**Background**

We sell flying kits and spares from a web catalogue to drone-racing clubs, schools and first-time racers. They ask for a ready-built 5-inch FPV racing quadcopter, flown by the picture from a camera in its nose. It is a cheap product: cost matters a great deal, both for the craft and for crash spares. We are a mid-sized workshop with machine tools, sheet cutting, plastics, finishing and electronics assembly, and we buy from the usual catalogue suppliers.

**Goals**

- Carry 0.28 kg: the pilot's own four-cell pack (14.8 V, 1,500 mAh, 180 g) and an action camera of up to 100 g.
- Give full thrust of at least five times the flying weight with that payload.
- Fly heats of about two minutes, with full throttle in bursts of a few seconds.
- Let the pilot set the camera by hand anywhere from level to at least 40° upward.
- Crashes are routine. Frame damage at one rotor must be repairable trackside with hand tools, without soldering and without removing the other three rotors.
- Stop the motors when the control link is lost.

**Constraints**

- 2,000 craft a year.
- With propellers at any angle, the craft fits a 320 mm square. It weighs at most 330 g without payload.
- It takes parts that pilots already own: an XT60 battery connector, a 20 mm battery strap, boards on a 30.5 mm square of M3 screws, a 19 mm wide camera with M2 side threads, motors with M3 feet on 16 and 19 mm, propellers with a 5 mm bore, and an SMA antenna.
- The video link works at 5.8 GHz and can be set to 25 mW, the legal limit in many countries.
- It is used outdoors in dry weather, 0 to 40 °C.

## Design

## What the thrust target asks

I budget 304 g dry. With 280 g of payload the craft weighs 0.584 × 9.81 = 5.73 N, so five times that is 28.6 N, or 7.2 N a rotor. I aim for 8 N and design the frame for 10 N at each motor.

A 129 mm disc needs at least 126 W of ideal power for 8 N (8^1.5 / √(2 × 1.225 × 0.0131)). A small propeller wastes more than half its shaft power, so each motor must give nearly 300 W.

## Layout choices

| Choice | Taken | Alternative, and why it loses |
|---|---|---|
| Frame | Four separate arms between two plates | One cut X needs a blank about 190 mm square, and one broken arm means stripping the whole craft |
| Motor diagonal | 220 mm: neighbouring discs clear by 26.5 mm | At 200 mm they clear by 12 mm, and the blades pass under the roof's front corners. At 250 mm the craft still fits the square, but the bending lever at the arm's outer screw grows from 75 to 90 mm |
| Frame sheet | Phenolic laminate | Carbon-fibre laminate is several times as strong and stiff, but costs far more, and its chips and edges conduct beside open boards |
| Battery | Strapped under the belly | On the roof, a pack some 70 mm long covers the antenna socket, 25 mm behind the middle |

## Arms that break one at a time

Each arm is 11 mm wide and 4 mm thick. Two M3 screws hold it, 21.6 and 35 mm from the craft's centre. The inner screw is also the board post, so the 30.5 mm pattern needs no screws of its own.

The weakest section is at the outer screw, where 7.8 mm of width remains. At 10 N the stress is 10 × 75 / (7.8 × 4² / 6) = 36 MPa, and phenolic sheet bears roughly 100 MPa. That leaves out the notch at the hole and the wear of repeated bursts, so an arm must be load-cycled at 10 N before release. The arm roots end square to the craft and leave 21 mm between them, so the 20 mm strap passes either way.

## Rotors: direct drive

A 2300 KV motor gives 9.55 / 2300 = 4.15 mN m per ampere.

| Per rotor | Needed | Available |
|---|---|---|
| Torque at 7.2 N | about 0.10 N m, scaled from 8 N | 0.116 N m at 28 A, in bursts |
| Torque in hover, 1.4 N | about 0.02 N m | 0.062 N m at 15 A, steady |
| Shaft power | nearly 300 W | 0.116 × 2π × 24,000 / 60 = 292 W |

A gearbox would allow a smaller motor, but would put teeth in the path of every crash.

The motor is an outrunner, 27.9 mm across, on a bought 22 × 5 mm stator. The propeller's pull runs through nut, shaft, clip and shim into the lower bearing, whose outer ring bears on a shoulder in the base. The 10 N makes 3.5 MPa in the 1.9 mm clip groove. The nut's clamping force stays between the nut and a 7 mm collar under the bell, and never reaches the bearings.

The clockwise motors have left-hand threads, so propeller drag tightens every nut.

## Camera and roof height

Two side plates stand 19 mm apart, and two M2 screws through them are both pivot and clamp. At 10 N a motor and without the action camera, the craft accelerates at 40 / 0.484 = 83 m/s². The 6 g camera, taken as 5 mm off balance, then needs about 2.5 N mm (0.006 × 83 × 5). Two joints at an assumed 50 N each hold about 33 N mm (2 × 50 × 0.2 × 1.65).

The roof stands on 28 mm standoffs. At 25 mm the antenna socket's body would touch the capacitor on the speed controller; at 28 mm it clears by 2.9 mm. The side plates are 0.04 mm taller than the standoffs, so the roof screws pinch them.

## Power, boards and leads

The speed controller sits below and the flight controller above, both in silicone grommets. Three 20 AWG leads from each motor lie on top of the arm under one tie. Two 14 AWG leads run to the XT60 plug. A 470 µF capacitor stands at the battery tab, where the leads join.

The video transmitter and receiver hang under the roof on foam tape. Their leads are long enough for the roof to lie beside the board stack while still plugged in.

## Pieces and how they are made

| Piece | Material | Process and what it asks |
|---|---|---|
| Arms (4 mm); belly, main and top plates (2 mm); camera plates (1.5 mm) | Phenolic laminate | Routed: flat outlines, inside corners rounded for the cutter |
| Standoffs | Aluminium 6061-T6 | Turned from hexagon bar, tapped, anodised |
| Motor bases | Aluminium 6061-T6 | Turned, then milled for windows and threads; anodised |
| Bells | Aluminium 7075-T6 | Turned, then milled for vents and magnet pockets; anodised |
| Flux rings | Steel S355 | Turned from tube, painted |
| Shafts, two thread hands | Stainless steel 420 | Turned, hardened, ground at the fits |
| Propellers, two hands | Polycarbonate | Injection moulded: 4,000 of each hand a year carry two moulds; 1° draft on the hub |
| Both boards | FR4 | Etched and assembled |
| Battery pad (3 mm) | Silicone rubber, 60 Shore A | Cut from bought self-adhesive sheet |

Stators, magnets, bearings, clips, screws, nuts, grommets, camera, radio modules, antenna, capacitor and battery plug are bought.

## Building and repairing

1. Lay the arms on the belly plate, add the main plate with its eight press nuts, drive the screws from below, and stick the battery pad on round their heads.
2. Fit the standoffs, then the finished motors.
3. Solder the battery leads and capacitor to the loose speed controller, slide it on, then solder and tie the motor leads.
4. Add the flight controller, the camera between its plates, and the loaded roof.
5. Fit the propellers last, after the motor and link-loss tests.

To change an arm, the pilot cuts its tie and undoes four motor screws and the outer arm screw. Then he holds the stack nut, withdraws the stack screw and slides the arm out. The motor stays wired, and the other three arms stay clamped.

## Check against the brief

- **Payload, 0.28 kg:** met for the pack, which the strap holds under the belly plate. The screw heads stand 1.65 mm out of that plate. Bare, those of the stack screws would press on the pack, and could pierce a cell in a crash and start a fire. A firm 3 mm pad therefore holds the pack 1.35 mm clear of them, and its 6.5 mm holes let the driver through. Taking 3.6 MPa for the rubber and the 1,350 mm² that a lengthwise pack presses against the plate, leaving out the plate's window, it takes about 2.2 kN to squeeze the pad down to the heads (3.6 × 0.45 × 1,350); whether a crash reaches that is to be tested with a dummy pack. The action camera has no mount of its own, so the target is missed for it: the roof must get one. Still to be worked out are which cameras it must take, as they differ in shape and fixing, the angle at which it holds them, and a place clear of the antenna above the roof and the radio modules below. How it holds the camera is then to be tested. The mount may weigh 26 g (330 − 304), at which the estimated thrust is still 5.3 times the weight (32 / (0.61 × 9.81)).
- **Thrust, five times the weight:** estimated at 4 × 8 / 5.73 = 5.6 as drawn, and at 5.3 with the heaviest mount; to be tested with it on.
- **Two-minute heats:** not shown yet. 1.5 Ah in 120 s averages 45 A, under the plug's 60 A steady rating, but whether a heat draws no more than 45 A on average is to be measured in flight. Full throttle draws 4 × 28 = 112 A, so it must stay in short bursts. Speed controller temperature is to be tested: at 28 A a motor its bridges lose about 16 W hot, and they rely on the air that flows past in flight, as the boards lie outside the propeller discs.
- **Camera, level to 40°:** met, 0 to 45°. There is no stop or scale; the wires limit the turn.
- **Trackside repair:** met for an arm. A new motor does need soldering.
- **Motors stop on link loss:** to be tested on every craft.
- **320 mm square:** met, 285 mm.
- **330 g:** estimated at 304 g without the action camera's mount; to be weighed once it is fitted.
- **Pilots' own parts:** met for every interface listed: an XT60 plug, a 21 mm gap for the strap, M3 screws on a 30.5 mm square, camera plates 19 mm apart with M2 screws, M3 slots spanning 16 to 19 mm under the motors, 5 mm propeller shafts and an SMA socket.
- **5.8 GHz at 25 mW:** met. The module also goes up to 300 mW, so the pilot must set it.
- **Dry weather, 0 to 40 °C:** the open boards suit dry use only. The hot end is to be tested with the speed controller.
- **2,000 a year:** the processes suit it.
- **Low cost:** not costed; the craft and its crash spares are to be priced before release.

The cheap sheet has its price. A 50 N knock at a motor makes 180 MPa at the outer screw, so the arm breaks. This stays open until the spare arm is priced and the buyer says whether it may break so easily; if not, it must be thicker or of carbon-fibre laminate. Arms are also springy: taking 8 GPa, each bends at least 2 mm at 10 N over the 67.5 mm outside the plates, so vibration and flight tuning need early tests. There is no fuse in the battery line, and only pulling the plug isolates it; the buyer has still to be asked whether craft for schools and first-time racers need one.

The model below still lacks the action camera's mount, which holds up its release.

design.py (build123d, millimetres) builds the pieces and their assembly, and ends with product, the parts list, where each made piece names the folder of its shop programs. Its other words: bodies: what moves as one, the first standing still; joins: how the copies of a body hold; joints: a tree, each at 0 in the pose drawn; holds_by: the pair that keeps a setting, or hand, or load; flexible: thin and springy; cables: drawn only; order: each copy with the way it comes from, and how far; show: about six seconds of the product at work; in_place: wound, tied or threaded where it sits; yearly: how many are made in a year; spec: the ratings, loads, sizes and flows of such a product; drives: what moves each axis; tools: tool points with their payload; balances: it walks, flies, swims or balances; tolerances: datums, sizes and fits that matter, by piece. Part 1 of 2:

FILE: design.py
"""5-inch FPV racing quadcopter. The nose points to -Y, the craft's left side to +X."""
import math

from build123d import *


MOTOR_RADIUS = 110
ARM_ANGLES = (135, 225, 45, 315)  # motors 1 to 4: rear right, front right, rear left, front left
ARM_T, PLATE_T, CHEEK_T = 4, 2, 1.5
ARM_W = 11
HEAD_H, HEAD_D = 1.65, 5.7  # ISO 7380 M3
M3_CLEAR, M2_CLEAR = 3.2, 2.2
STACK = 30.5  # standard 30.5 x 30.5 board pattern
POST = STACK / 2
STACK_RADIUS = POST * math.sqrt(2)
CLAMP_RADIUS = 35  # outer arm screw
CLAMP_END, CLAMP_W = 42.5, 10.6  # the centre plates' fingers over each arm
STANDOFF_Y, STANDOFF_H = 30, 28
STANDOFF_AF, STANDOFF_WAIST, STANDOFF_END = 5, 4.7, 5
STANDOFF_THREAD, STANDOFF_HOLE = 7, 9
PRESS_NUT_HOLE, PRESS_NUT_H = 4.2, 1.5
BATTERY_PAD_T, HEAD_HOLE = 3, 6.5  # the pad is thicker than the screw heads, which lie in its holes
BELLY_Z = BATTERY_PAD_T
ARM_Z = BELLY_Z + PLATE_T
MAIN_Z = ARM_Z + ARM_T
DECK_Z = MAIN_Z + PLATE_T
TOP_Z = DECK_Z + STANDOFF_H
BODY_HALF_W, BELLY_HALF_L = 17.8, 25
FOOT_SHORT, FOOT_LONG = 16, 19  # standard 16 x 19 motor foot
SHAFT_RELIEF = 7.5
TAB_Y, TAB_L = -29.5, 5
TAB_SLOT = (6.2, 1.55)  # the tab's corners bear in its round ends
CHEEK_PINCH = 0.04  # the camera plates stand so much higher than the standoffs, and the top screws clamp them
CHEEK_H = STANDOFF_H + CHEEK_PINCH
STRAP_GAP = 21  # between the arms' roots, for a 20 mm battery strap either way
TAB_RELIEF = 1.6  # the cutter's relief at a tab's root
TIE_SLOT, TIE_SLOT_AT = (7, 1.6), (8.3, 24.7)
SMA_Y, SMA_HOLE = 25.3, 6.5  # SMA bulkhead, 1/4-36

# Outlines, half or whole, as (x, y, corner radius); those of the arm are measured from the motor's axis
PAD = [(-15, ARM_W / 2, 12), (-6, 13.8, 1.5), (-2.6, 10.4, 2), (2.6, 10.4, 2), (6, 13.8, 1.5)]
PAD_POINT = (25, 0, 2)
PAD_EYE = [(10.3, -3.6, 1.5), (17.5, 0, 1.5), (10.3, 3.6, 1.5)]
WINDOW = [(0, -13.5, 2), (7.5, -5.5, 2), (7.5, 5, 2), (0, 13, 2), (-7.5, 5, 2), (-7.5, -5.5, 2)]
MAIN_NOSE = [(4, -31, 4), (6.8, -37, 1.5), (12, -37, 6)]
MAIN_TAIL = [(21.5, 30, 1.5), (19, 35.5, 4), (12, 35.5, 4), (8.8, 28.5, 3)]
TOP_OUTLINE = [(5, -28, 5), (8.2, -37.3, 2), (15.5, -37.3, 8), (22.8, -29.5, 5), (13.3, -14, 36), (13.3, 12, 50),
               (19.8, 32, 5), (15.3, 37.6, 3), (9.6, 34.3, 2), (5.6, 40, 1.2), (3.3, 39.3, 1), (3.3, 32.2, 3.2)]
TOP_WINDOW = [(8.9, -19.5, 0.7), (8.7, 15, 0.7), (2.6, -2, 2)]
CHEEK_NOSE = [(-37, 0, 0), (-47, 6.5, 10), (-51.7, 13, 6), (-51.7, 24.5, 3), (-43.5, CHEEK_H, 5)]  # (y, height, radius)
CHEEK_REAR = -25

# ---- Motor 2205, 2300 KV: heights from its foot
MOTOR_D = 27.9
FOOT_D, FLOOR_T, RIM_Z, BASE_H, CUP_D = 25.5, 3.5, 4.5, 5.6, 25.5
BASE_WINDOW_R, BASE_WINDOW_W = 11.7, 15
LEAD_EXIT_W, LEAD_EXIT_R = 6.4, 7
TUBE_D, TUBE_H, TUBE_SHOULDER_D, TUBE_BORE = 9.96, 12.5, 11.2, 7
BEARING_BORE, BEARING_D, BEARING_W, BEARING_RING_D = 3, 8, 3, 4.4  # MR83ZZ
BEARING_SEAT = BEARING_D - 0.01  # N7
BEARING_Z = (2, TUBE_H - BEARING_W)
STATOR_D, STATOR_H, STATOR_Z, STATOR_BORE, TEETH = 22, 5, 7, 10, 12
YOKE_D, TOOTH_W, SHOE_T, SLOT_GAP, END_TURN = 12.4, 1.7, 0.7, 1.4, 1.5
AIR_GAP, MAGNETS, MAGNET_H, MAGNET_ARC, MAGNET_Z = 0.25, 14, 5.5, 21, 6.5
RING_Z, RING_H, RING_BORE = 6, 7.5, 25.3  # the wall carries the magnets' flux at under 1.7 T
BELL_Z = RING_Z + RING_H
SPIGOT_H, BELL_BORE, ROOF_Z = 3.5, 23.5, 14.5
MAGNET_PLAY = 0.3  # degrees, between the spigot's fingers
GROOVES, GROOVE_R, GROOVE_DEPTH = 12, 3.4, 0.3  # serration of the propeller's seat
BELL_TOP, BELL_EDGE, SEAT_D, SEAT_Z = 16.5, 0.8, 11, 17.5
VENTS, VENT_W, VENT_R, VENT_Z = 9, 6.8, 10.2, 14.2
CUTTER_R = 1.7  # inside corners of the milled windows
SHAFT_PRESS, RING_PRESS = 0.035, 0.06  # interference on the diameter, in and round the bell; the shaft's holds it against the lock nut's drag
SHAFT_D, SHAFT_TOP, SHAFT_THREAD, SHAFT_PITCH = 5, 31.5, 9, 0.8  # M5 propeller shaft; its full thread passes the whole lock nut
SHAFT_FOOT, SHAFT_PLAY = 0.3, 0.01  # the plain length is ground to a push fit in the propeller
COLLAR_D, COLLAR_Z, STEP_D = 7, 13, 4.2
SHIM_D, SHIM_T = 4.4, 0.2  # picked from 0.1 to 0.3 to take up the end play
CLIP_GROOVE, CLIP_D, CLIP_T = 1.9, 4.5, 0.5  # DIN 6799
CLIP_SLIDE, CLIP_RECESS = 2.7, 10.4  # the clip goes on from the side, inside the foot
CLIP_Z = BEARING_Z[0] - SHIM_T - CLIP_T
LEAD_IN = 0.3

# ---- Propeller, 5 inch, three blades
HUB_D, HUB_H, HUB_BORE, BLADES = 13.5, 7, 5, 3  # the bore is a push fit on the 5 mm propeller shaft
HUB_EDGE, ROOT_FILLET = 0.3, 1
POCKET_D, POCKET_R, POCKET_DEPTH = 2, 4.6, 4.5  # one between each two blades
DRAFT = 1
TRAIL_T = 0.5  # the land at the trailing edge; the section stays full up to its last tenth, so that the mould fills
# The aerofoil: (share of the chord from the nose, share of the thickness)
FOIL = [(0, 0), (0.015, 0.38), (0.07, 0.72), (0.16, 0.92), (0.3, 1), (0.55, 0.88), (0.8, 0.68), (0.9, 0.56), (1, 0)]
# (radius, leading edge y, trailing edge y, leading edge z, trailing edge z, thickness, camber)
BLADE = [(4.8, 3.8, -3.8, 4.1, 1.8, 3.8, 0), (9, 4.7, -4.7, 5.2, 1.5, 2.9, 0.2), (15, 6.6, -6.7, 6.8, 1.1, 2.1, 0.4),
         (22, 7.8, -7.7, 7.6, 1.0, 1.8, 0.5), (30, 8.4, -7.8, 7.6, 1.2, 1.6, 0.5), (38, 8.3, -7.0, 6.9, 1.4, 1.5, 0.4),
         (46, 7.8, -5.6, 5.9, 1.6, 1.4, 0.3), (53, 6.9, -4.1, 4.8, 1.7, 1.3, 0.3), (58, 6.0, -2.9, 4.0, 1.7, 1.2, 0.2),
         (61.5, 4.5, -2.3, 3.1, 1.5, 1.2, 0.1), (63.5, 2.2, -2.1, 2.2, 1.3, 1.1, 0), (64.5, 0, -2.2, 1.5, 1.1, 1.0, 0)]
BLADE_ANGLES = (77, 40.5, 103, 21.5)  # from +X, motors 1 to 4
CLOCKWISE = (True, False, False, True)
NUT_AF, NUT_FLANGE, NUT_H, NUT_CROWN = 8, 11, 6, 0.5

# ---- Board stack
BOARD_T, GROMMET_HOLE = 1.6, 4
GROMMET_D, GROMMET_LOW, GROMMET_H = 6, 4, 8
GROMMET_Z = DECK_Z + PRESS_NUT_H
ESC_Z = GROMMET_Z + GROMMET_LOW
FC_Z = ESC_Z + GROMMET_H
BOARD_HALF, BOARD_CORNER = 18.5, 3
ESC_HALF_W, ESC_NOTCH = 21.7, (3, 1.2)
PHASE_X, PHASE_YS, PHASE_W = 20, (3.4, 8.4, 13.4), 3.8
BATTERY_TAB = (18, 31.5)  # width, end
BATTERY_X, BATTERY_Y, BATTERY_HOLE = 6, 28.2, 2.2  # the leads' bare ends are soldered through the board
CAP_D, CAP_L, CAP_PITCH, CAP_Y, CAP_LEG, CAP_LEG_HOLE = 8, 12, 3.5, 23.2, 0.6, 0.8
SOCKET_PITCH, SOCKET_H = 1, 1.5  # JST SH: pitch, and height of the contacts over the board
HARNESS_X, RECEIVER_X, VIDEO_X, CAMERA_X = -3.5, 6.3, 8.5, -7  # sockets along the flight controller's front and rear edges; the rear plugs pass beside the capacitor
ESC_SOCKET_X = 0  # between the front motors' leads

# ---- Camera, radio and leads
CAMERA_W = 19  # standard micro camera
PIVOT_Y, PIVOT_Z, TILT, TILT_MAX = -42, 27.85, 30, 45
CAMERA_SCREW_L, CAMERA_THREAD = 5, 4.8
CAMERA_PLUG_X, CAMERA_BACK = 4, 10.5
LENS_Z, LENS_THREAD, LENS_DEPTH = 1.1, 8, 4  # standard M8 x 0.5 lens mount
TAPE, TAPE_SPREAD = (5, 9, 1), 6.5
VTX, VTX_Y = (20, 23, 4), 1.5
RX, RX_AT = (11, 11, 3), (-2.5, -17.5)
COAX_D, COAX_X, COAX_BEND = 1.13, 11.2, 3.5  # the aerials' leads run along both flanks of the video transmitter
UFL_D, UFL_H, VTX_PLUG_X, RX_PLUG_AT = 2, 1.5, COAX_X - 2 * COAX_BEND, (-3.5, -3)  # their U.FL plugs
AERIAL_D, AERIAL_RISE, AERIAL_BEND, AERIAL_LEAN, AERIAL_RUN = 1.5, 5, 8, 30, 31
AERIAL_BOOT = (4, 1.2)  # the end of its sleeve, glued under the top plate
LOOP_RISE, LOOP_X, LOOP_Y, LOOP_DIP = 4.8, -1.5, 4, 1.8  # service loops of the leads to the top plate
SMA_D, SMA_AF, SMA_BODY, SMA_STUD, SMA_NUT_H, SMA_ENGAGED = 6.35, 8, 6, 9.5, 2, 4.5
SMA_WASHER, SMA_OUTLET = (10, 0.5), (6.5, 4)  # the outlet's reach and depth
WHIP_D, WHIP_RISE, WHIP_BEND, WHIP_LEAN, WHIP_RUN = 4.5, 19, 12, 50, 10
ANTENNA_CAP = (16, 15)
PHASE_D, BATTERY_D, SIGNAL_D = 1.8, 3.4, 0.8  # 20, 14 and 30 AWG silicone wire
TIE_RADIUS, TIE_W, TIE_T, TIE_LEADS_Z = 44.5, 2.5, 0.9, 11.45
TIE_TURNS = (0, 180, 180, 0)  # the heads lie toward the flanks
SLEEVE_RADIUS, SLEEVE_L, SLEEVE_T = 87, 12, 0.4
PLUG, PLUG_PITCH = (15.8, 8.2, 16), 7.2  # XT60
PLUG_CUP_D, PLUG_CUP_L, PLUG_WELL = 4.4, 5, 2  # solder cups
PLUG_AT, PLUG_RISE = (-2.2, 98, 45.35), 49

ON_FLOOR = (Align.CENTER, Align.CENTER, Align.MIN)
HANGING = (Align.CENTER, Align.CENTER, Align.MAX)
UP = (0, 0, 1)


def rounded(corners):
    """A flat outline through (x, y, radius) corners."""
    with BuildSketch() as shape:
        Polygon(*[corner[:2] for corner in corners], align=None)
        for x, y, radius in corners:
            if radius:
                fillet(shape.vertices().sort_by_distance((x, y, 0))[0], radius)
    return shape.sketch


def turned(points):
    """The half section of a round piece, from (radius, height) points."""
    with BuildSketch(Plane.XZ) as section:
        Polygon(*points, align=None)
    return section.sketch


def both_sides(half):
    """A half outline, and its mirror image across the Y axis."""
    return half + [(-x, y, radius) for x, y, radius in reversed(half)]


def on_arm(along, across):
    """x and y of a point on the rear left arm; across counts toward the tail."""
    return (along - across) / math.sqrt(2), (along + across) / math.sqrt(2)


def finger(way):
    """The corners of a centre plate's finger over the rear (1) or front (-1) left arm, from the plate's side outward."""
    tips = [on_arm(CLAMP_END, side * CLAMP_W / 2) for side in (-1, 1)]
    return [(BODY_HALF_W, way * (BODY_HALF_W - CLAMP_W / math.sqrt(2)), 3), *[(x, way * y, 1.5) for x, y in tips]]


def foot_holes():
    """The four M3 threads of a motor's foot, with the arm along X."""
    spans = (FOOT_LONG, FOOT_SHORT) * 2
    return [(span / 2 * math.cos(math.radians(45 + 90 * k)), span / 2 * math.sin(math.radians(45 + 90 * k))) for k, span in enumerate(spans)]


def make_arm():
    """Along X, with the motor's axis at the origin."""
    root = STACK_RADIUS - MOTOR_RADIUS
    heel = STRAP_GAP / math.sqrt(2) - MOTOR_RADIUS  # the root ends in a right angle, square to the craft
    side = [(heel + ARM_W / 2, ARM_W / 2, 4), *PAD]
    with BuildPart() as arm:
        extrude(rounded([(heel, 0, 3)] + [(x, -y, r) for x, y, r in side] + [PAD_POINT] + side[::-1]), ARM_T, dir=UP)
        extrude(rounded(PAD_EYE), ARM_T, dir=UP, mode=Mode.SUBTRACT)
        with BuildSketch():
            Circle(SHAFT_RELIEF / 2)
            with PolarLocations((FOOT_LONG + FOOT_SHORT) / 4, 4, start_angle=45):
                SlotCenterToCenter((FOOT_LONG - FOOT_SHORT) / 2, M3_CLEAR)
            with Locations((root, 0), (CLAMP_RADIUS - MOTOR_RADIUS, 0)):
                Circle(M3_CLEAR / 2)
        extrude(amount=ARM_T, mode=Mode.SUBTRACT)
    return arm.part


def belly_outline():
    """The outline of the belly plate and of the battery pad under it."""
    shoulder = BELLY_HALF_L - CLAMP_W / math.sqrt(2)
    return both_sides([(shoulder, -BELLY_HALF_L, 3), *finger(-1)[::-1], *finger(1), (shoulder, BELLY_HALF_L, 3)])


def make_belly_plate():
    with BuildPart() as plate:
        extrude(rounded(belly_outline()), PLATE_T, dir=UP)
        extrude(rounded(WINDOW), PLATE_T, dir=UP, mode=Mode.SUBTRACT)
        with PolarLocations(STACK_RADIUS, 4, start_angle=45), Locations((0, 0), (CLAMP_RADIUS - STACK_RADIUS, 0)):
            Hole(M3_CLEAR / 2)
    return plate.part


def make_battery_pad():
    """It keeps the battery off the heads of the stack and arm screws."""
    with BuildPart() as pad:
        extrude(rounded(belly_outline()), BATTERY_PAD_T, dir=UP)
        with PolarLocations(STACK_RADIUS, 4, start_angle=45), Locations((0, 0), (CLAMP_RADIUS - STACK_RADIUS, 0)):
            Hole(HEAD_HOLE / 2)
    return pad.part


def make_main_plate():
    half = [*MAIN_NOSE, *finger(-1)[::-1], *finger(1), *MAIN_TAIL]
    with BuildPart() as plate:
        extrude(rounded(both_sides(half)), PLATE_T, dir=UP)
        extrude(rounded(WINDOW), PLATE_T, dir=UP, mode=Mode.SUBTRACT)
        with PolarLocations(STACK_RADIUS, 4, start_angle=45), Locations((0, 0), (CLAMP_RADIUS - STACK_RADIUS, 0)):
            Hole(PRESS_NUT_HOLE / 2)
        with GridLocations(STACK, 2 * STANDOFF_Y, 2, 2):
            Hole(M3_CLEAR / 2)
        with BuildSketch():
            with Locations((0, TAB_Y)), GridLocations(CAMERA_W + CHEEK_T, 0, 2, 1):
                SlotOverall(*TAB_SLOT, rotation=90)
        extrude(amount=PLATE_T, mode=Mode.SUBTRACT)
    return plate.part


def make_top_plate():
    with BuildPart() as plate:
        extrude(rounded(both_sides(TOP_OUTLINE)), PLATE_T, dir=UP)
        for side in (1, -1):
            extrude(rounded([(side * x, y, r) for x, y, r in TOP_WINDOW]), PLATE_T, dir=UP, mode=Mode.SUBTRACT)
        with GridLocations(STACK, 2 * STANDOFF_Y, 2, 2):
            Hole(M3_CLEAR / 2)
        with BuildSketch():
            with Locations((0, SMA_Y)):
                Circle(SMA_HOLE / 2)
            with Locations((0, TAB_Y)), GridLocations(CAMERA_W + CHEEK_T, 0, 2, 1):
                SlotOverall(*TAB_SLOT, rotation=90)
            with Locations((0, TIE_SLOT_AT[1])), GridLocations(2 * TIE_SLOT_AT[0], 0, 2, 1):
                SlotOverall(*TIE_SLOT, rotation=90)
        extrude(amount=PLATE_T, mode=Mode.SUBTRACT)
    return plate.part


def make_camera_plate():
    """Lying flat: X is the craft's Y, and Y the height over the main plate."""
    with BuildPart() as plate:
        with BuildSketch():
            add(rounded([*CHEEK_NOSE, (CHEEK_REAR, CHEEK_H, 0), (CHEEK_REAR, 0, 0)][::-1]))
            with Locations((TAB_Y, STANDOFF_H / 2)):
                Rectangle(TAB_L, STANDOFF_H + 2 * PLATE_T)
            with Locations((TAB_Y, CHEEK_H / 2)), GridLocations(TAB_L + TAB_RELIEF, CHEEK_H, 2, 2):
                Circle(TAB_RELIEF / 2, mode=Mode.SUBTRACT)
            with Locations((PIVOT_Y, PIVOT_Z - DECK_Z)):
                Circle(M2_CLEAR / 2, mode=Mode.SUBTRACT)
        extrude(amount=CHEEK_T)
    return plate.part


def make_standoff():
    outer, waist = STANDOFF_AF * 0.6, STANDOFF_WAIST / 2
    low, high, slope = STANDOFF_END, STANDOFF_H - STANDOFF_END, 2
    with BuildPart() as standoff:
        with BuildSketch():
            RegularPolygon(STANDOFF_AF / 2, 6, major_radius=False)
        extrude(amount=STANDOFF_H)
        revolve(turned([(outer, low), (waist, low + slope), (waist, high - slope), (outer, high)]), Axis.Z, mode=Mode.SUBTRACT)
        for end, way in ((0, 1), (STANDOFF_H, -1)):
            hole = [(0, 0), (1.5, 0), (1.5, STANDOFF_THREAD), (1.25, STANDOFF_THREAD), (1.25, STANDOFF_HOLE), (0, STANDOFF_HOLE + 0.75)]
            revolve(turned([(r, end + way * z) for r, z in hole]), Axis.Z, mode=Mode.SUBTRACT)
    return standoff.part


def make_motor_base():
    """A cup with four cooling windows and a lead exit toward -X; its tube carries the stator outside and the bearings inside."""
    seat, bore, tube, outer = BEARING_SEAT / 2, TUBE_BORE / 2, TUBE_D / 2, MOTOR_D / 2
    mouth, low, high = BEARING_Z[0], BEARING_Z[0] + BEARING_W, BEARING_Z[1]
    with BuildPart() as base:
        revolve(turned([(CLIP_RECESS / 2, 0), (FOOT_D / 2, 0), (outer, outer - FOOT_D / 2), (outer, BASE_H), (CUP_D / 2, BASE_H),
                        (CUP_D / 2, FLOOR_T), (TUBE_SHOULDER_D / 2, FLOOR_T), (TUBE_SHOULDER_D / 2, STATOR_Z), (tube, STATOR_Z),
                        (tube, TUBE_H - LEAD_IN), (tube - LEAD_IN, TUBE_H), (seat + LEAD_IN, TUBE_H), (seat, TUBE_H - LEAD_IN),
                        (seat, high), (bore, high), (bore, low), (seat, low), (seat, mouth + LEAD_IN), (seat + LEAD_IN, mouth),
                        (CLIP_RECESS / 2, mouth)]), Axis.Z)
        with BuildSketch():
            with PolarLocations(BASE_WINDOW_R + outer / 2, 4, start_angle=45):
                RectangleRounded(outer, BASE_WINDOW_W, CUTTER_R)
            with Locations((-LEAD_EXIT_R - outer / 2, 0)):
                RectangleRounded(outer, LEAD_EXIT_W, CUTTER_R)
        extrude(amount=RIM_Z, mode=Mode.SUBTRACT)
        with Locations(*foot_holes()):
            Cylinder(1.5, FLOOR_T, align=ON_FLOOR, mode=Mode.SUBTRACT)
    return base.part


def make_stator_core():
    with BuildPart() as core:
        with BuildSketch():
            Circle(STATOR_D / 2)
            Circle(STATOR_D / 2 - SHOE_T, mode=Mode.SUBTRACT)
            with PolarLocations(STATOR_D / 2, TEETH, start_angle=180 / TEETH):
                Rectangle(4 * SHOE_T, SLOT_GAP, mode=Mode.SUBTRACT)
            with PolarLocations((STATOR_D - SHOE_T) / 4, TEETH):
                Rectangle((STATOR_D - SHOE_T) / 2, TOOTH_W)
            Circle(YOKE_D / 2)
            Circle(STATOR_BORE / 2, mode=Mode.SUBTRACT)
        extrude(amount=STATOR_H)
    return core.part


def make_winding():
    """Twelve coils, wound AabBCcaABbcC, and the ring of links through their lower ends."""
    inner, outer = YOKE_D / 2 + 0.2, STATOR_D / 2 - SHOE_T - 0.4
    with BuildPart() as coil:
        for radius in (inner, outer):
            with BuildSketch(Plane.YZ.offset(radius)):
                with Locations((0, STATOR_H / 2)):
                    RectangleRounded(2 * radius * math.tan(math.pi / TEETH) - 0.3, STATOR_H + 2 * END_TURN, 1.4)
        loft()
        Box(STATOR_D, TOOTH_W, STATOR_H, align=ON_FLOOR, mode=Mode.SUBTRACT)
    with BuildPart() as winding:
        with PolarLocations(0, TEETH):
            add(coil.part)
        revolve(turned([(inner + 0.3, -1.2), (inner + 1, -1.2), (inner + 1, -0.5), (inner + 0.3, -0.5)]), Axis.Z)
    return winding.part


def make_tube(bore, outside, height):
    with BuildPart() as tube:
        with BuildSketch():
            Circle(outside / 2)
            Circle(bore / 2, mode=Mode.SUBTRACT)
        extrude(amount=height)
    return tube.part


def make_bearing_inner():
    return make_tube(BEARING_BORE, BEARING_RING_D, BEARING_W)


def make_bearing_outer():
    """The outer ring with its two shields."""
    with BuildPart() as ring:
        add(make_tube(BEARING_RING_D + 0.1, BEARING_D, BEARING_W))
        with Locations((0, 0, 0), (0, 0, BEARING_W)):
            Cylinder(TUBE_BORE / 2, 0.4, mode=Mode.SUBTRACT)
    return ring.part


def make_shim():
    return make_tube(BEARING_BORE, SHIM_D, SHIM_T)


def make_clip():
    with BuildPart() as clip:
        add(make_tube(CLIP_GROOVE, CLIP_D, CLIP_T))
        with BuildSketch():
            Polygon((0, -0.8), (0.8, -0.8), (2.3, -1.4), (2.3, 1.4), (0.8, 0.8), (0, 0.8), align=None)
        extrude(amount=CLIP_T, mode=Mode.SUBTRACT)
    return clip.part


def make_shaft():
    """Bearing journal with its clip groove, a collar under the bell, the bell's press seat and the M5 propeller stud."""
    journal, groove, seat, stud = BEARING_BORE / 2, CLIP_GROOVE / 2, (SHAFT_D + SHAFT_PRESS) / 2, (SHAFT_D - SHAFT_PLAY) / 2
    thread_z, groove_top = SHAFT_TOP - SHAFT_THREAD, CLIP_Z + CLIP_T + 0.05
    with BuildPart() as shaft:
        revolve(turned([(0, SHAFT_FOOT), (journal - LEAD_IN, SHAFT_FOOT), (journal, SHAFT_FOOT + LEAD_IN), (journal, CLIP_Z), (groove, CLIP_Z),
                        (groove, groove_top), (journal, groove_top), (journal, TUBE_H), (STEP_D / 2, TUBE_H), (STEP_D / 2, COLLAR_Z),
                        (COLLAR_D / 2, COLLAR_Z), (COLLAR_D / 2, ROOF_Z), (seat, ROOF_Z), (seat, SEAT_Z - LEAD_IN), (stud, SEAT_Z),
                        (stud, thread_z), (SHAFT_D / 2, thread_z), (SHAFT_D / 2, SHAFT_TOP - 0.5), (SHAFT_D / 2 - 0.5, SHAFT_TOP), (0, SHAFT_TOP)]), Axis.Z)
    return shaft.part


def make_bell():
    """The rotor's cap: a spigot for the flux ring, with fingers that space the magnets; a serrated seat for the propeller; vents round its shoulder."""
    bore, spigot, outer, foot = SHAFT_D / 2, (RING_BORE + RING_PRESS) / 2, MOTOR_D / 2, BELL_Z - SPIGOT_H
    with BuildPart() as pocket:
        revolve(turned([(STATOR_D / 2, foot), (outer, foot), (outer, MAGNET_Z + MAGNET_H), (STATOR_D / 2, MAGNET_Z + MAGNET_H)]), Axis.Z, MAGNET_ARC + MAGNET_PLAY)
    with BuildPart() as groove:
        with BuildSketch(Plane.YZ):
            Polygon((0, -GROOVE_DEPTH), (GROOVE_DEPTH, 0), (-GROOVE_DEPTH, 0), align=None)
        extrude(amount=SEAT_D / 2)
        revolve(turned([(0, -GROOVE_DEPTH), (GROOVE_DEPTH, 0), (0, 0)]).rotate(Axis.Z, 90), Axis.Z, 180)
    with BuildPart() as bell:
        revolve(turned([(bore + LEAD_IN, ROOF_Z), (BELL_BORE / 2, ROOF_Z), (BELL_BORE / 2, foot), (spigot - LEAD_IN, foot), (spigot, foot + LEAD_IN),
                        (spigot, BELL_Z), (outer, BELL_Z), (outer, BELL_TOP - BELL_EDGE), (outer - 2 * BELL_EDGE, BELL_TOP), (SEAT_D / 2, BELL_TOP),
                        (SEAT_D / 2, SEAT_Z), (bore, SEAT_Z), (bore, ROOF_Z + LEAD_IN)]), Axis.Z)
        with BuildSketch(Plane.XY.offset(VENT_Z)):
            with PolarLocations(VENT_R + VENT_W / 2, VENTS):
                RectangleRounded(VENT_W, VENT_W, CUTTER_R)
        extrude(amount=BELL_TOP - VENT_Z, mode=Mode.SUBTRACT)
        with PolarLocations(0, MAGNETS, start_angle=-MAGNET_PLAY / 2):
            add(pocket.part, mode=Mode.SUBTRACT)
        with Locations((0, 0, SEAT_Z)), PolarLocations(GROOVE_R, GROOVES):
            add(groove.part, mode=Mode.SUBTRACT)
    return bell.part


def make_flux_ring():
    with BuildPart() as ring:
        add(make_tube(RING_BORE, MOTOR_D, RING_H))
        chamfer(ring.faces().sort_by(Axis.Z)[-1].inner_wires()[0].edges(), LEAD_IN)
    return ring.part


def make_magnet():
    inner, outer = STATOR_D / 2 + AIR_GAP, RING_BORE / 2 - 0.02
    with BuildPart() as magnet:
        revolve(turned([(inner, 0), (outer, 0), (outer, MAGNET_H), (inner, MAGNET_H)]), Axis.Z, MAGNET_ARC)
    return magnet.part


def blade_point(row, share, rise=0):
    """A point over a blade's mean line, at a share of the chord from the leading edge."""
    radius, lead_y, trail_y, lead_z, trail_z, _, camber = row
    mean = lead_z + (trail_z - lead_z) * share + 4 * camber * share * (1 - share)
    return Vector(radius, lead_y + (trail_y - lead_y) * share, mean + rise)


def blade_section(row):
    """An aerofoil: along its back to the round nose, along its face, and round the thin trailing edge."""
    thickness = row[5] - 0.3 * TRAIL_T
    stations = [(share, fullness, 1) for share, fullness in FOIL[::-1]] + [(share, fullness, -1) for share, fullness in FOIL[1:]]
    points = [blade_point(row, share, side * (TRAIL_T * share + thickness * fullness) / 2) for share, fullness, side in stations]
    skin = Edge.make_spline(points, parameters=[1 - side * math.sqrt(share) for share, _, side in stations])
    tail = Edge.make_spline([skin @ 1, skin @ 0], tangents=[skin % end * (2 * TRAIL_T) for end in (1, 0)], parameters=[0, 1], scale=False)
    return Wire([skin, tail])


def make_propeller_ccw():
    """It turns anticlockwise, seen from above."""
    blade, taper = Solid.make_loft([blade_section(row) for row in BLADE]), math.tan(math.radians(DRAFT))
    with BuildPart() as propeller:
        Cone(HUB_D / 2, HUB_D / 2 - HUB_H * taper, HUB_H, rotation=(0, 0, 180), align=ON_FLOOR)
        with PolarLocations(0, BLADES):
            add(blade)
        fillet(propeller.faces().filter_by(GeomType.CONE).edges().filter_by(GeomType.BSPLINE), ROOT_FILLET)
        fillet(propeller.edges().filter_by(GeomType.CIRCLE).filter_by_position(Axis.Z, HUB_H - 0.01, HUB_H + 0.01), HUB_EDGE)
        Cylinder(HUB_BORE / 2, HUB_H, align=ON_FLOOR, mode=Mode.SUBTRACT)
        Cone(HUB_BORE / 2 + LEAD_IN, HUB_BORE / 2, LEAD_IN, align=ON_FLOOR, mode=Mode.SUBTRACT)
        with PolarLocations(POCKET_R, BLADES, start_angle=180 / BLADES):
            Cone(POCKET_D / 2, POCKET_D / 2 - POCKET_DEPTH * taper, POCKET_DEPTH, align=ON_FLOOR, mode=Mode.SUBTRACT)
    return propeller.part


def make_propeller_cw():
    with BuildPart() as propeller:
        add(make_propeller_ccw())
        mirror(about=Plane.XZ, mode=Mode.REPLACE)
    return propeller.part


def make_propeller_nut():
    """Its crown is rolled over the nylon ring."""
    with BuildPart() as nut:
        with BuildSketch():
            RegularPolygon(NUT_AF / 2, 6, major_radius=False)
        extrude(amount=NUT_H - 1.7)
        revolve(turned([(0, 0), (NUT_FLANGE / 2, 0), (NUT_FLANGE / 2, 0.8), (3.9, 1.7), (3.9, NUT_H), (3.5, NUT_H + NUT_CROWN),
                        (3.1, NUT_H + NUT_CROWN), (3.1, NUT_H), (0, NUT_H)]), Axis.Z)
        Hole(SHAFT_D / 2)
    return nut.part


def make_button_screw(length):
    """ISO 7380 M3."""
    with BuildPart() as screw:
        with BuildSketch(Plane.XZ):
            with BuildLine():
                Polyline((1.3, HEAD_H), (0, HEAD_H), (0, -length), (1.15, -length), (1.5, 0.35 - length), (1.5, 0), (HEAD_D / 2, 0), (HEAD_D / 2, 0.3))
                RadiusArc((HEAD_D / 2, 0.3), (1.3, HEAD_H), -3)
            make_face()
        revolve(axis=Axis.Z)
        with BuildSketch(Plane.XY.offset(HEAD_H)):
            RegularPolygon(1, 6, major_radius=False)
        extrude(amount=-1.1, mode=Mode.SUBTRACT)
    return screw.part


def make_camera_screw():
    """ISO 7045 M2."""
    with BuildPart() as screw:
        revolve(turned([(0, -CAMERA_SCREW_L), (0.75, -CAMERA_SCREW_L), (1, 0.25 - CAMERA_SCREW_L), (1, 0), (2, 0), (2, 0.7), (1.2, 1.6), (0, 1.6)]), Axis.Z)
        with BuildSketch(Plane.XY.offset(1.6)):
            Rectangle(2, 0.5)
            Rectangle(0.5, 2)
        extrude(amount=-1, mode=Mode.SUBTRACT)
    return screw.part


def make_press_nut():
    with BuildPart() as nut:
        Cylinder(6.3 / 2, PRESS_NUT_H, align=ON_FLOOR)
        Cylinder(PRESS_NUT_HOLE / 2, 0.9, align=HANGING)
        Hole(1.5)
    return nut.part


def make_hex_nut(bore, flats, height):
    with BuildPart() as nut:
        with BuildSketch():
            RegularPolygon(flats / 2, 6, major_radius=False)
        extrude(amount=height)
        edge = 0.1 * flats
        revolve(turned([(bore / 2, 0), (flats / 2, 0), (flats / 2 + edge, edge / 2), (flats / 2 + edge, height - edge / 2),
                        (flats / 2, height), (bore / 2, height)]), Axis.Z, mode=Mode.INTERSECT)
    return nut.part


def make_stack_nut():
    """ISO 10511 M3."""
    with BuildPart() as nut:
        add(make_hex_nut(3, 5.5, 2.4))
        revolve(turned([(1.5, 2.4), (2.6, 2.4), (2.6, 3.6), (2.2, 4), (1.5, 4)]), Axis.Z)
    return nut.part


def make_grommet():
    outer, waist, top = GROMMET_D / 2, GROMMET_HOLE / 2, GROMMET_LOW + BOARD_T
    with BuildPart() as grommet:
        revolve(turned([(1.5, 0), (outer - 0.5, 0), (outer, 0.5), (outer, GROMMET_LOW), (waist, GROMMET_LOW), (waist, top), (outer, top),
                        (outer, GROMMET_H - 0.5), (outer - 0.5, GROMMET_H), (1.5, GROMMET_H)]), Axis.Z)
    return grommet.part


def make_esc():
    """Four-in-one speed controller: six motor tabs a side, and the battery tab at the rear."""
    wing, tab, end = PHASE_YS[-1] + PHASE_W / 2, BATTERY_TAB[0] / 2, BATTERY_TAB[1]
    corner = [(ESC_HALF_W, wing, 0.6), (BOARD_HALF + 0.3, wing, 0.6), (BOARD_HALF + 0.3, BOARD_HALF, 2.4)]
    half = [(x, -y, r) for x, y, r in corner[::-1]] + corner + [(tab, BOARD_HALF, 1), (tab, end, 1)]
    between = [0] + [way * (a + b) / 2 for a, b in zip(PHASE_YS, PHASE_YS[1:]) for way in (1, -1)]
    with BuildPart() as board:
        extrude(rounded(both_sides(half)), BOARD_T, dir=UP)
        with BuildSketch():
            with Locations(*[(side * ESC_HALF_W, y) for y in between for side in (1, -1)]):
                SlotOverall(*ESC_NOTCH)
            with GridLocations(STACK, STACK, 2, 2):
                Circle(GROMMET_HOLE / 2)
            with Locations((0, CAP_Y)), GridLocations(CAP_PITCH, 0, 2, 1):
                Circle(CAP_LEG_HOLE / 2)
            with Locations((0, BATTERY_Y)), GridLocations(2 * BATTERY_X, 0, 2, 1):
                Circle(BATTERY_HOLE / 2)
        extrude(amount=BOARD_T, mode=Mode.SUBTRACT)
    return board.part


def make_flight_controller():
    with BuildPart() as board:
        with BuildSketch():
            RectangleRounded(2 * BOARD_HALF, 2 * BOARD_HALF, BOARD_CORNER)
            with GridLocations(STACK, STACK, 2, 2):
                Circle(GROMMET_HOLE / 2, mode=Mode.SUBTRACT)
        extrude(amount=BOARD_T)
    return board.part


def make_capacitor():
    """It stands on the battery tab with its legs straight through; the origin is between them, on the board's top face."""
    with BuildPart() as capacitor:
        Cylinder(CAP_D / 2, CAP_L, align=ON_FLOOR)
        fillet(capacitor.edges().filter_by(GeomType.CIRCLE), 0.6)
        with GridLocations(CAP_PITCH, 0, 2, 1):
            Cylinder(CAP_LEG / 2, BOARD_T + 0.8, align=HANGING)
    return capacitor.part


def make_camera():
    """Lens holder, sensor board and socket. It looks along Z; the origin is on its pivot."""
    with BuildPart() as camera:
        with BuildSketch(Plane.XY.offset(-4.4)):
            RectangleRounded(17, 17, 3.5)
        extrude(amount=4.4 + LENS_Z)
        Cylinder(2.2, CAMERA_W, rotation=(0, 90, 0))
        with BuildSketch(Plane.XY.offset(-4.4)):
            RectangleRounded(CAMERA_W - 0.4, CAMERA_W - 0.4, 1)
        extrude(amount=-2.2)
        with Locations((CAMERA_PLUG_X, 0, -6.6)):
            Box(8, 4, CAMERA_BACK - 6.6, align=HANGING)
        with Locations((0, 0, LENS_Z)):
            Cylinder(5.9, 2, align=ON_FLOOR, mode=Mode.SUBTRACT)
            Cylinder(LENS_THREAD / 2, LENS_DEPTH + 1.5, align=HANGING, mode=Mode.SUBTRACT)
        with GridLocations(CAMERA_W, 0, 2, 1):
            Cylinder(1, 2 * CAMERA_THREAD, rotation=(0, 90, 0), mode=Mode.SUBTRACT)
    return camera.part


def make_lens():
    """Threaded barrel, knurled lock ring and domed front glass."""
    barrel, back = LENS_THREAD / 2, LENS_Z - LENS_DEPTH
    with BuildPart() as lens:
        with BuildSketch(Plane.XZ):
            with BuildLine():
                Polyline((0, 9.2), (0, back), (barrel, back), (barrel, LENS_Z), (5.8, LENS_Z), (5.8, 3.5), (barrel, 3.5), (barrel, 4.7),
                         (5.3, 4.7), (5.7, 5.1), (5.7, 8), (5.4, 8.3), (4, 8.3))
                RadiusArc((4, 8.3), (0, 9.2), -9.4)
            make_face()
        revolve(axis=Axis.Z)
        with Locations((0, 0, LENS_Z)), PolarLocations(5.9, 18):
            Cylinder(0.45, 2.4, align=ON_FLOOR, mode=Mode.SUBTRACT)
    return lens.part


def make_block(size, radius):
    """A sleeved board or a pad that hangs under the origin."""
    with BuildPart() as block:
        Box(*size, align=HANGING)
        fillet(block.edges().filter_by(Axis.Y if size[2] > 2 * radius else Axis.Z), radius)
    return block.part


def make_transmitter():
    """With the U.FL plug of the antenna's lead on its front end."""
    with BuildPart() as transmitter:
        add(make_block(VTX, 1.2))
        with Locations((VTX_PLUG_X, -VTX[1] / 2, -VTX[2] / 2)):
            Cylinder(UFL_D / 2, UFL_H, rotation=(90, 0, 0), align=ON_FLOOR)
    return transmitter.part


def make_receiver():
    """With the U.FL plug of its aerial underneath."""
    with BuildPart() as receiver:
        add(make_block(RX, 1))
        with Locations((*RX_PLUG_AT, -RX[2])):
            Cylinder(UFL_D / 2, UFL_H, align=HANGING)
    return receiver.part


def make_receiver_aerial():
    """The sleeved end of the receiver's coaxial lead: up through a slot of the top plate, then bent toward -X."""
    with BuildPart() as aerial:
        with BuildLine(Plane.XZ):
            rise = Line((0, 0), (0, AERIAL_RISE))
            bend = JernArc(rise @ 1, (0, 1), AERIAL_BEND, AERIAL_LEAN)
            PolarLine(bend @ 1, AERIAL_RUN, 90 + AERIAL_LEAN)
        with BuildSketch():
            Circle(AERIAL_D / 2)
        sweep()
        Cylinder(AERIAL_BOOT[0] / 2, AERIAL_BOOT[1], align=HANGING)
    return aerial.part


def make_sma_socket():
    with BuildPart() as socket:
        with BuildSketch():
            RegularPolygon(SMA_AF / 2, 6, major_radius=False)
        extrude(amount=-2)
        Box(5.5, 5.5, SMA_BODY, align=HANGING)
        Cylinder(SMA_D / 2, SMA_STUD, align=ON_FLOOR)
        with Locations((0, 0, -SMA_OUTLET[1])):
            Cylinder(1.4, SMA_OUTLET[0], rotation=(0, 90, 0), align=ON_FLOOR)
    return socket.part


def make_antenna_plug():
    with BuildPart() as plug:
        add(make_hex_nut(SMA_D, SMA_AF, 7))
        with Locations((0, 0, SMA_ENGAGED)):
            Cylinder(SMA_D / 2 + 0.3, 3.5, align=ON_FLOOR)
    return plug.part


def whip_path():
    """The antenna's coaxial stem: up from its plug, then bent toward the tail."""
    with BuildLine(Plane.YZ) as path:
        rise = Line((0, 8), (0, WHIP_RISE))
        bend = JernArc(rise @ 1, (0, 1), WHIP_BEND, -WHIP_LEAN)
        PolarLine(bend @ 1, WHIP_RUN, 90 - WHIP_LEAN)
    return path.wire()


def make_antenna_stem():
    path = whip_path()
    with BuildPart() as stem:
        with BuildSketch(Plane.XY.offset(8)):
            Circle(WHIP_D / 2)
        sweep(path=path)
        revolve(turned([(0, 8), (3.4, 8), (3.4, 14), (WHIP_D / 2 - 0.1, 16.5), (0, 16.5)]), Axis.Z)
    return stem.part


def make_antenna_cap():
    path = whip_path()
    with BuildPart() as cap:
        with BuildSketch(Plane(path @ 1, z_dir=path % 1)):
            Circle(ANTENNA_CAP[0] / 2)
        extrude(amount=ANTENNA_CAP[1])
        fillet(cap.edges().filter_by(GeomType.CIRCLE), 1.2)
    return cap.part


def make_cable_tie():
    """Round the arm and its three leads; the arm runs along X, and the head lies on the slope toward +Y."""
    half, leads, top = ARM_W / 2, 1.5 * PHASE_D + 0.3, TIE_LEADS_Z - ARM_Z + PHASE_D / 2 + 0.4
    inside = [(half, 0), (half, ARM_T + 0.3), (leads, top), (-leads, top), (-half, ARM_T + 0.3), (-half, 0)]
    slope = math.degrees(math.atan2(half - leads, top - ARM_T - 0.3))
    with BuildPart() as tie:
        with BuildSketch(Plane.YZ):
            Polygon(*inside, align=None)
            offset(amount=TIE_T)
            Polygon(*inside, align=None, mode=Mode.SUBTRACT)
        extrude(amount=TIE_W / 2, both=True)
        with BuildSketch(Plane.YZ), Locations(Location(inside[1], slope)), Locations((2.3, 1)):
            RectangleRounded(3.6, 4.4, 1)
        extrude(amount=TIE_W / 2 + 1, both=True)
    return tie.part


def make_lead_sleeve():
    with BuildPart() as sleeve:
        with BuildSketch(Plane.YZ):
            SlotOverall(3 * PHASE_D + 0.4 + 2 * SLEEVE_T, PHASE_D + 0.1 + 2 * SLEEVE_T)
            SlotOverall(3 * PHASE_D + 0.4, PHASE_D + 0.1, mode=Mode.SUBTRACT)
        extrude(amount=SLEEVE_L / 2, both=True)
    return sleeve.part


def make_battery_plug():
    """XT60, male: the leads enter at z = 0, and the flat side (+X) is plus."""
    w, h, length = PLUG[0] / 2, PLUG[1] / 2, PLUG[2]
    shape = lambda w, h: rounded([(w, -h, 0.6), (w, h, 0.6), (2.7 - w, h, 0.6), (-w, h - 2.7, 0.6), (-w, 2.7 - h, 0.6), (2.7 - w, -h, 0.6)])
    with BuildPart() as plug:
        extrude(shape(w, h), length, dir=UP)
        extrude(shape(w - 0.8, h - 0.8).moved(Pos(0, 0, length - 8)), 8, dir=UP, mode=Mode.SUBTRACT)
        with GridLocations(PLUG_PITCH, 0, 2, 1):
            Cylinder(1.75, length - 1, align=ON_FLOOR)
            Cylinder(2.9, PLUG_WELL, align=ON_FLOOR, mode=Mode.SUBTRACT)
            with Locations((0, 0, PLUG_WELL)):
                Cylinder(PLUG_CUP_D / 2, PLUG_CUP_L, align=HANGING)
        with Locations((1, h, 4), (1, -h, 4)):
            Box(9, 0.8, 5, mode=Mode.SUBTRACT)
    return plug.part


def make_plug_sleeve():
    """Shrunk over a solder cup and its lead; it hangs under the origin."""
    bore = [(PLUG_CUP_D / 2, 0), (PLUG_CUP_D / 2, -PLUG_CUP_L - 0.5), (BATTERY_D / 2 + 0.1, -PLUG_CUP_L - 3), (BATTERY_D / 2 + 0.1, -SLEEVE_L)]
    with BuildPart() as sleeve:
        revolve(turned(bore + [(radius + SLEEVE_T, z) for radius, z in bore[::-1]]), Axis.Z)
    return sleeve.part

# ---- Places
ARMS = [Rot(0, 0, angle) for angle in ARM_ANGLES]
MOTORS = [arm * Pos(MOTOR_RADIUS, 0, MAIN_Z) for arm in ARMS]
ROTORS = [Pos(motor.position) * Rot(0, 0, angle) for motor, angle in zip(MOTORS, BLADE_ANGLES)]
POSTS = [arm * Pos(STACK_RADIUS, 0, 0) for arm in ARMS]
CLAMPS = [arm * Pos(CLAMP_RADIUS, 0, 0) for arm in ARMS]
STANDOFFS = [Pos(x, y, 0) for y in (-STANDOFF_Y, STANDOFF_Y) for x in (-POST, POST)]
CAMERA = Pos(0, PIVOT_Y, PIVOT_Z) * Rot(90 - TILT, 0, 0)
PIVOTS = [CAMERA * Rot(0, 90 * side, 0) * Pos(0, 0, CAMERA_W / 2 + CHEEK_T) for side in (-1, 1)]
SMA_NUT_Z = TOP_Z + PLATE_T + SMA_WASHER[1]
ANTENNA = Pos(0, SMA_Y, SMA_NUT_Z + SMA_NUT_H + 0.5)
AERIAL_AT = (-TIE_SLOT_AT[0], TIE_SLOT_AT[1] + (TIE_SLOT[0] - TIE_SLOT[1]) / 2)  # in the slot's rear end
BATTERY_PLUG = Pos(*PLUG_AT) * Rot(PLUG_RISE - 90, 0, 0)
FROM_BELOW = Rot(180, 0, 0)
ESC_TOP, FC_TOP, RADIO_Z = ESC_Z + BOARD_T, FC_Z + BOARD_T, TOP_Z - TAPE[2]
SLEEVE_Z = MAIN_Z + SLEEVE_T + (PHASE_D + 0.1) / 2

if __name__ == "__main__":
    arm, camera_plate, standoff, tie, sleeve = make_arm(), make_camera_plate(), make_standoff(), make_cable_tie(), make_lead_sleeve()
    base, core, winding, shaft, bell, ring = make_motor_base(), make_stator_core(), make_winding(), make_shaft(), make_bell(), make_flux_ring()
    magnet, inner, outer, shim, clip = make_magnet(), make_bearing_inner(), make_bearing_outer(), make_shim(), make_clip()
    propeller_cw, propeller_ccw, propeller_nut, plug_sleeve = make_propeller_cw(), make_propeller_ccw(), make_propeller_nut(), make_plug_sleeve()
    screw_8, screw_10, screw_30, camera_screw = make_button_screw(8), make_button_screw(10), make_button_screw(30), make_camera_screw()
    press_nut, stack_nut, grommet, tape = make_press_nut(), make_stack_nut(), make_grommet(), make_block(TAPE, 0.6)
    assembly = Compound(children=[
        Pos(0, 0, BELLY_Z) * make_belly_plate(),  # Belly plate-1
        Pos(0, 0, BELLY_Z - BATTERY_PAD_T) * make_battery_pad(),  # Battery pad-1
        *[place * Pos(MOTOR_RADIUS, 0, ARM_Z) * arm for place in ARMS],  # Arm
        Pos(0, 0, MAIN_Z) * make_main_plate(),  # Main plate-1
        *[place * Pos(0, 0, DECK_Z) * press_nut for place in POSTS + CLAMPS],  # Press nut
        *[place * Pos(0, 0, BELLY_Z) * FROM_BELOW * screw_10 for place in CLAMPS],  # Arm screw
        *[place * Pos(0, 0, BELLY_Z) * FROM_BELOW * screw_30 for place in POSTS],  # Stack screw
        *[place * Pos(0, 0, DECK_Z) * standoff for place in STANDOFFS],  # Standoff
        *[place * Pos(0, 0, MAIN_Z) * FROM_BELOW * screw_8 for place in STANDOFFS],  # Standoff screw
        *[Plane.YZ.location * Pos(0, DECK_Z, x) * camera_plate for x in (-CAMERA_W / 2 - CHEEK_T, CAMERA_W / 2)],  # Camera plate
        Pos(0, 0, TOP_Z) * make_top_plate(),  # Top plate-1
        *[place * Pos(0, 0, TOP_Z + PLATE_T) * screw_8 for place in STANDOFFS],  # Top screw
        *[place * base for place in MOTORS],  # Motor base
        *[place * Pos(x, y, -ARM_T) * FROM_BELOW * screw_8 for place in MOTORS for x, y in foot_holes()],  # Motor screw
        *[place * Pos(0, 0, STATOR_Z) * core for place in MOTORS],  # Stator core
        *[place * Pos(0, 0, STATOR_Z) * winding for place in MOTORS],  # Stator winding
        *[place * Pos(0, 0, z) * outer for place in MOTORS for z in BEARING_Z],  # Bearing outer ring
        *[place * Pos(0, 0, z) * inner for place in ROTORS for z in BEARING_Z],  # Bearing inner ring
        *[place * shaft for place, cw in zip(ROTORS, CLOCKWISE) if not cw],  # Motor shaft
        *[place * shaft for place, cw in zip(ROTORS, CLOCKWISE) if cw],  # Left-hand motor shaft
        *[place * bell for place in ROTORS],  # Bell
        *[place * Pos(0, 0, RING_Z) * ring for place in ROTORS],  # Flux ring
        *[place * Rot(0, 0, k * 360 / MAGNETS) * Pos(0, 0, MAGNET_Z) * magnet for place in ROTORS for k in range(MAGNETS)],  # Magnet
        *[place * Pos(0, 0, CLIP_Z + CLIP_T) * shim for place in ROTORS],  # Shim
        *[place * Pos(0, 0, CLIP_Z) * clip for place in ROTORS],  # Shaft clip
        *[place * Pos(0, 0, SEAT_Z) * propeller_cw for place, cw in zip(ROTORS, CLOCKWISE) if cw],  # Propeller CW
        *[place * Pos(0, 0, SEAT_Z) * propeller_ccw for place, cw in zip(ROTORS, CLOCKWISE) if not cw],  # Propeller CCW
        *[place * Pos(0, 0, SEAT_Z + HUB_H) * propeller_nut for place, cw in zip(ROTORS, CLOCKWISE) if not cw],  # Propeller nut
        *[place * Pos(0, 0, SEAT_Z + HUB_H) * propeller_nut for place, cw in zip(ROTORS, CLOCKWISE) if cw],  # Left-hand propeller nut
        *[place * Pos(SLEEVE_RADIUS, 0, SLEEVE_Z) * sleeve for place in ARMS],  # Lead sleeve
        *[place * Pos(TIE_RADIUS, 0, ARM_Z) * Rot(0, 0, turn) * tie for place, turn in zip(ARMS, TIE_TURNS)],  # Cable tie
        Pos(0, 0, ESC_Z) * make_esc(),  # Speed controller-1
        Pos(0, 0, FC_Z) * make_flight_controller(),  # Flight controller-1
        *[place * Pos(0, 0, GROMMET_Z + k * GROMMET_H) * grommet for k in (0, 1) for place in POSTS],  # Grommet
        *[place * Pos(0, 0, GROMMET_Z + 2 * GROMMET_H) * stack_nut for place in POSTS],  # Stack nut
        Pos(0, CAP_Y, ESC_TOP) * make_capacitor(),  # Capacitor-1
        BATTERY_PLUG * make_battery_plug(),  # Battery plug-1
        BATTERY_PLUG * Pos(PLUG_PITCH / 2, 0, PLUG_WELL) * plug_sleeve,  # Plus sleeve-1
        BATTERY_PLUG * Pos(-PLUG_PITCH / 2, 0, PLUG_WELL) * plug_sleeve,  # Minus sleeve-1
        CAMERA * make_camera(),  # Camera-1
        CAMERA * make_lens(),  # Camera lens-1
        *[place * camera_screw for place in PIVOTS],  # Camera screw
        *[Pos(x, y, TOP_Z) * tape for x, y in ((0, VTX_Y - TAPE_SPREAD), (0, VTX_Y + TAPE_SPREAD), RX_AT)],  # Foam tape
        Pos(0, VTX_Y, RADIO_Z) * make_transmitter(),  # Video transmitter-1
        Pos(*RX_AT, RADIO_Z) * make_receiver(),  # Receiver-1
        Pos(*AERIAL_AT, TOP_Z) * make_receiver_aerial(),  # Receiver aerial-1
        Pos(0, SMA_Y, TOP_Z) * make_sma_socket(),  # Antenna socket-1
        Pos(0, SMA_Y, TOP_Z + PLATE_T) * make_tube(SMA_HOLE, *SMA_WASHER),  # Antenna socket washer-1
        Pos(0, SMA_Y, SMA_NUT_Z) * make_hex_nut(SMA_D, SMA_AF, SMA_NUT_H),  # Antenna socket nut-1
        ANTENNA * make_antenna_plug(),  # Antenna plug-1
        ANTENNA * make_antenna_stem(),  # Antenna stem-1
        ANTENNA * make_antenna_cap(),  # Antenna cap-1
    ])


def copies(name, first, last=None):
    """Names of the copies first to last, or of as many as first says."""
    return [f"{name}-{k}" for k in (range(first, last + 1) if last else range(1, first + 1))]


def own(name, motor, each):
    """The copies of a piece that belong to one motor."""
    return copies(name, each * (motor - 1) + 1, each * motor)


def handed(names, motor):
    """A motor's copy of a piece that comes in two hands, named (anticlockwise, clockwise)."""
    cw = CLOCKWISE[motor - 1]
    return f"{names[cw]}-{CLOCKWISE[:motor].count(cw)}"


def at(place, x=0, y=0, z=0):
    return list((place * Pos(x, y, z)).position)


def cable(d, finish, points, first_body="frame", first_count=1):
    """A cable through points, heading at each from the point before to the one after."""
    spots = [Vector(*p) for p in points]
    steps = [(b - a).normalized() for a, b in zip(spots, spots[1:])]
    ways = [steps[0], *[(a + b).normalized() for a, b in zip(steps, steps[1:])], steps[-1]]
    return {"d": d, "finish": finish, "through": [[first_body if k < first_count else "frame", list(p), list(w)] for k, (p, w) in enumerate(zip(spots, ways))]}


def phase_lead(motor, k):
    """From the winding along the arm, under the tie, and round the stack post to tab k, counted from the post."""
    across = (k - 1) * (PHASE_D + 0.1)
    along = [(MOTOR_RADIUS - 8.6, MAIN_Z + 4.6), (MOTOR_RADIUS - 12.5, MAIN_Z + 2.6), (SLEEVE_RADIUS + SLEEVE_L / 2, SLEEVE_Z), (SLEEVE_RADIUS, SLEEVE_Z),
             (SLEEVE_RADIUS - SLEEVE_L / 2 - 1, SLEEVE_Z), (70, MAIN_Z + 1), (56, MAIN_Z + 1), (50, MAIN_Z + 1.4), (TIE_RADIUS, TIE_LEADS_Z)]
    points = [(*on_arm(r, across), z) for r, z in along]
    points += [(*on_arm(40, across + 0.7), DECK_Z + 2), (*on_arm(34.5, across + 2.6), DECK_Z + 4.2)]
    reach, over = 5.7 + k * (PHASE_D + 0.1), ESC_TOP + 3.6
    round_post = lambda angle, z: (POST + reach * math.cos(math.radians(angle)), POST + reach * math.sin(math.radians(angle)), z)
    points += [round_post(90, ESC_TOP + 0.4), round_post(135, over - 1), round_post(180, over), round_post(225, over)]
    points += [[round_post(270, over), round_post(300, over - 0.4)], [round_post(275, over)], [(POST + 0.5, PHASE_YS[0] + 0.9, over)]][k]
    points += [(PHASE_X + 0.3, PHASE_YS[2 - k], ESC_TOP + PHASE_D / 2)]
    sx, sy = (math.copysign(1, v) for v in list(MOTORS[motor - 1].position)[:2])
    return cable(PHASE_D, "black rubber", [(sx * x, sy * y, z) for x, y, z in points])


def battery_lead(side, finish):
    z = ESC_TOP + BATTERY_D / 2
    return cable(BATTERY_D, finish, [(side * BATTERY_X, BATTERY_Y - 1, z), (side * (BATTERY_X - 0.6), 33, z), (side * 4.2, 42, z), (side * 2.7 - 1, 58, z + 0.5),
                                     (side * 2.2 - 1.5, 76, z + 6), *[at(BATTERY_PLUG, side * PLUG_PITCH / 2, 0, PLUG_WELL - back) for back in (SLEEVE_L + 4, SLEEVE_L, 0)]])


def loop(x, y, low, high, way, drift=0):
    """Half a turn from height low up to high, bulging along Y and drifting along X."""
    radius = (high - low) / 2
    return [(x + drift * a / 180, y + way * radius * math.sin(math.radians(a)), low + radius - radius * math.cos(math.radians(a))) for a in range(0, 181, 45)]


def turn(start, end, y, z, way):
    """Half a turn at height z from x = start to x = end, bulging along Y."""
    return [((start + end) / 2 + (start - end) / 2 * math.cos(math.radians(a)), y + way * abs(start - end) / 2 * math.sin(math.radians(a)), z) for a in range(0, 181, 30)]


def shifts(colours):
    return [(colour, (k - (len(colours) - 1) / 2) * SOCKET_PITCH) for k, colour in enumerate(colours)]


def wires(colours, path, **ends):
    """One wire for each colour, side by side along X."""
    return [cable(SIGNAL_D, f"{colour} plastic", [(x + shift, y, z) for x, y, z in path], **ends) for colour, shift in shifts(colours)]


def service_loop(x, way, end, dip=0):
    """Four wires from a socket on the flight controller's front (-1) or rear (1) edge: folded in over the board, round, back, and up to a radio's end at y = end."""
    level, back, leads = FC_PINS + LOOP_RISE, end + way * 0.5, []
    for colour, shift in shifts(["red", "black", "yellow", "green"]):
        out, home = x + shift, LOOP_X - shift
        points = [(out, way * EDGE, FC_PINS), *loop(out, way * (EDGE + 2), FC_PINS, level, way), (out, way * 11.5, level - dip),
                  *turn(out, home, -way * LOOP_Y, level - dip, -way), (home, way * 11.5, level - dip), *loop(home, back, level, level + LOOP_RISE, way), (home, end, level + LOOP_RISE)]
        leads.append(cable(SIGNAL_D, f"{colour} plastic", points))
    return leads


def antenna_lead():
    """From the SMA socket along the video transmitter's left flank, and round to the plug on its front end."""
    outlet_z, plug_y, plug_z = TOP_Z - SMA_OUTLET[1], VTX_Y - VTX[1] / 2 - UFL_H, RADIO_Z - VTX[2] / 2
    corner = turn(VTX_PLUG_X, COAX_X, SMA_Y - COAX_BEND, outlet_z, 1)[3:]
    return cable(COAX_D, "grey plastic", [(SMA_OUTLET[0], SMA_Y, outlet_z), *corner, (COAX_X, 10, plug_z), *turn(COAX_X, VTX_PLUG_X, plug_y - 0.5, plug_z, -1), (VTX_PLUG_X, plug_y, plug_z)])


def aerial_lead():
    """From the receiver's plug along the video transmitter's right flank, and up into the aerial's sleeve."""
    x, y, z = RX_AT[0] + RX_PLUG_AT[0], RX_AT[1] + RX_PLUG_AT[1] + UFL_D / 2, RADIO_Z - RX[2] - UFL_H / 2
    rise = loop(AERIAL_AT[0], AERIAL_AT[1] - COAX_BEND, z, z + 2 * COAX_BEND, 1)[:3]
    return cable(COAX_D, "grey plastic", [(x, y, z), (x, y + 1, z), (-COAX_X, VTX_Y - VTX[1] / 2, z), (-COAX_X, 0, z), (-COAX_X, 12, z), *rise, (*AERIAL_AT, TOP_Z - AERIAL_BOOT[1] / 2)])


MOTOR_NUMBERS = (1, 2, 3, 4)
# The clockwise motors have left-hand threads, so that each propeller's drag tightens its nut
PROPELLERS, SHAFTS, NUTS = ("Propeller CCW", "Propeller CW"), ("Motor shaft", "Left-hand motor shaft"), ("Propeller nut", "Left-hand propeller nut")
ESC_PINS, FC_PINS = ESC_TOP + SOCKET_H, FC_TOP + SOCKET_H
EDGE = BOARD_HALF - 0.5
CARBON = {"material": "phenolic laminate", "finish": "#1c1c1e plastic"}
STATOR = "wound stator 2205, 12 slots, for a 2300 KV brushless motor, 14.8 V 28 A"
BEARING = "ball bearing MR83ZZ 3x8x3"
CAMERA_UNIT = "FPV camera 1200 TVL, 19 x 19, 2.1 mm lens, 5 V 0.5 W"
PIGTAIL = "XT60 plug, male, 60 A, with two sleeved 14 AWG leads"
ANTENNA_UNIT = "5.8 GHz circular antenna with SMA plug"
thread = lambda male, d, pitch, a, b: {"male": male, "d": d, "pitch": pitch, "from": a, "to": b}
STUD = thread(True, SHAFT_D, SHAFT_PITCH, [0, 0, SHAFT_TOP], [0, 0, SHAFT_TOP - SHAFT_THREAD])
NUT_THREAD = thread(False, SHAFT_D, SHAFT_PITCH, [0, 0, 0], [0, 0, NUT_H])
LOCK_NUT = {"material": "aluminium 7075-T6", "finish": "#141416 anodised aluminium", "grams": 0.6}
put = lambda names, way, travel: {"put": names, "from": way, "travel": travel}
ABOVE, BELOW = [0, 0, 1], [0, 0, -1]
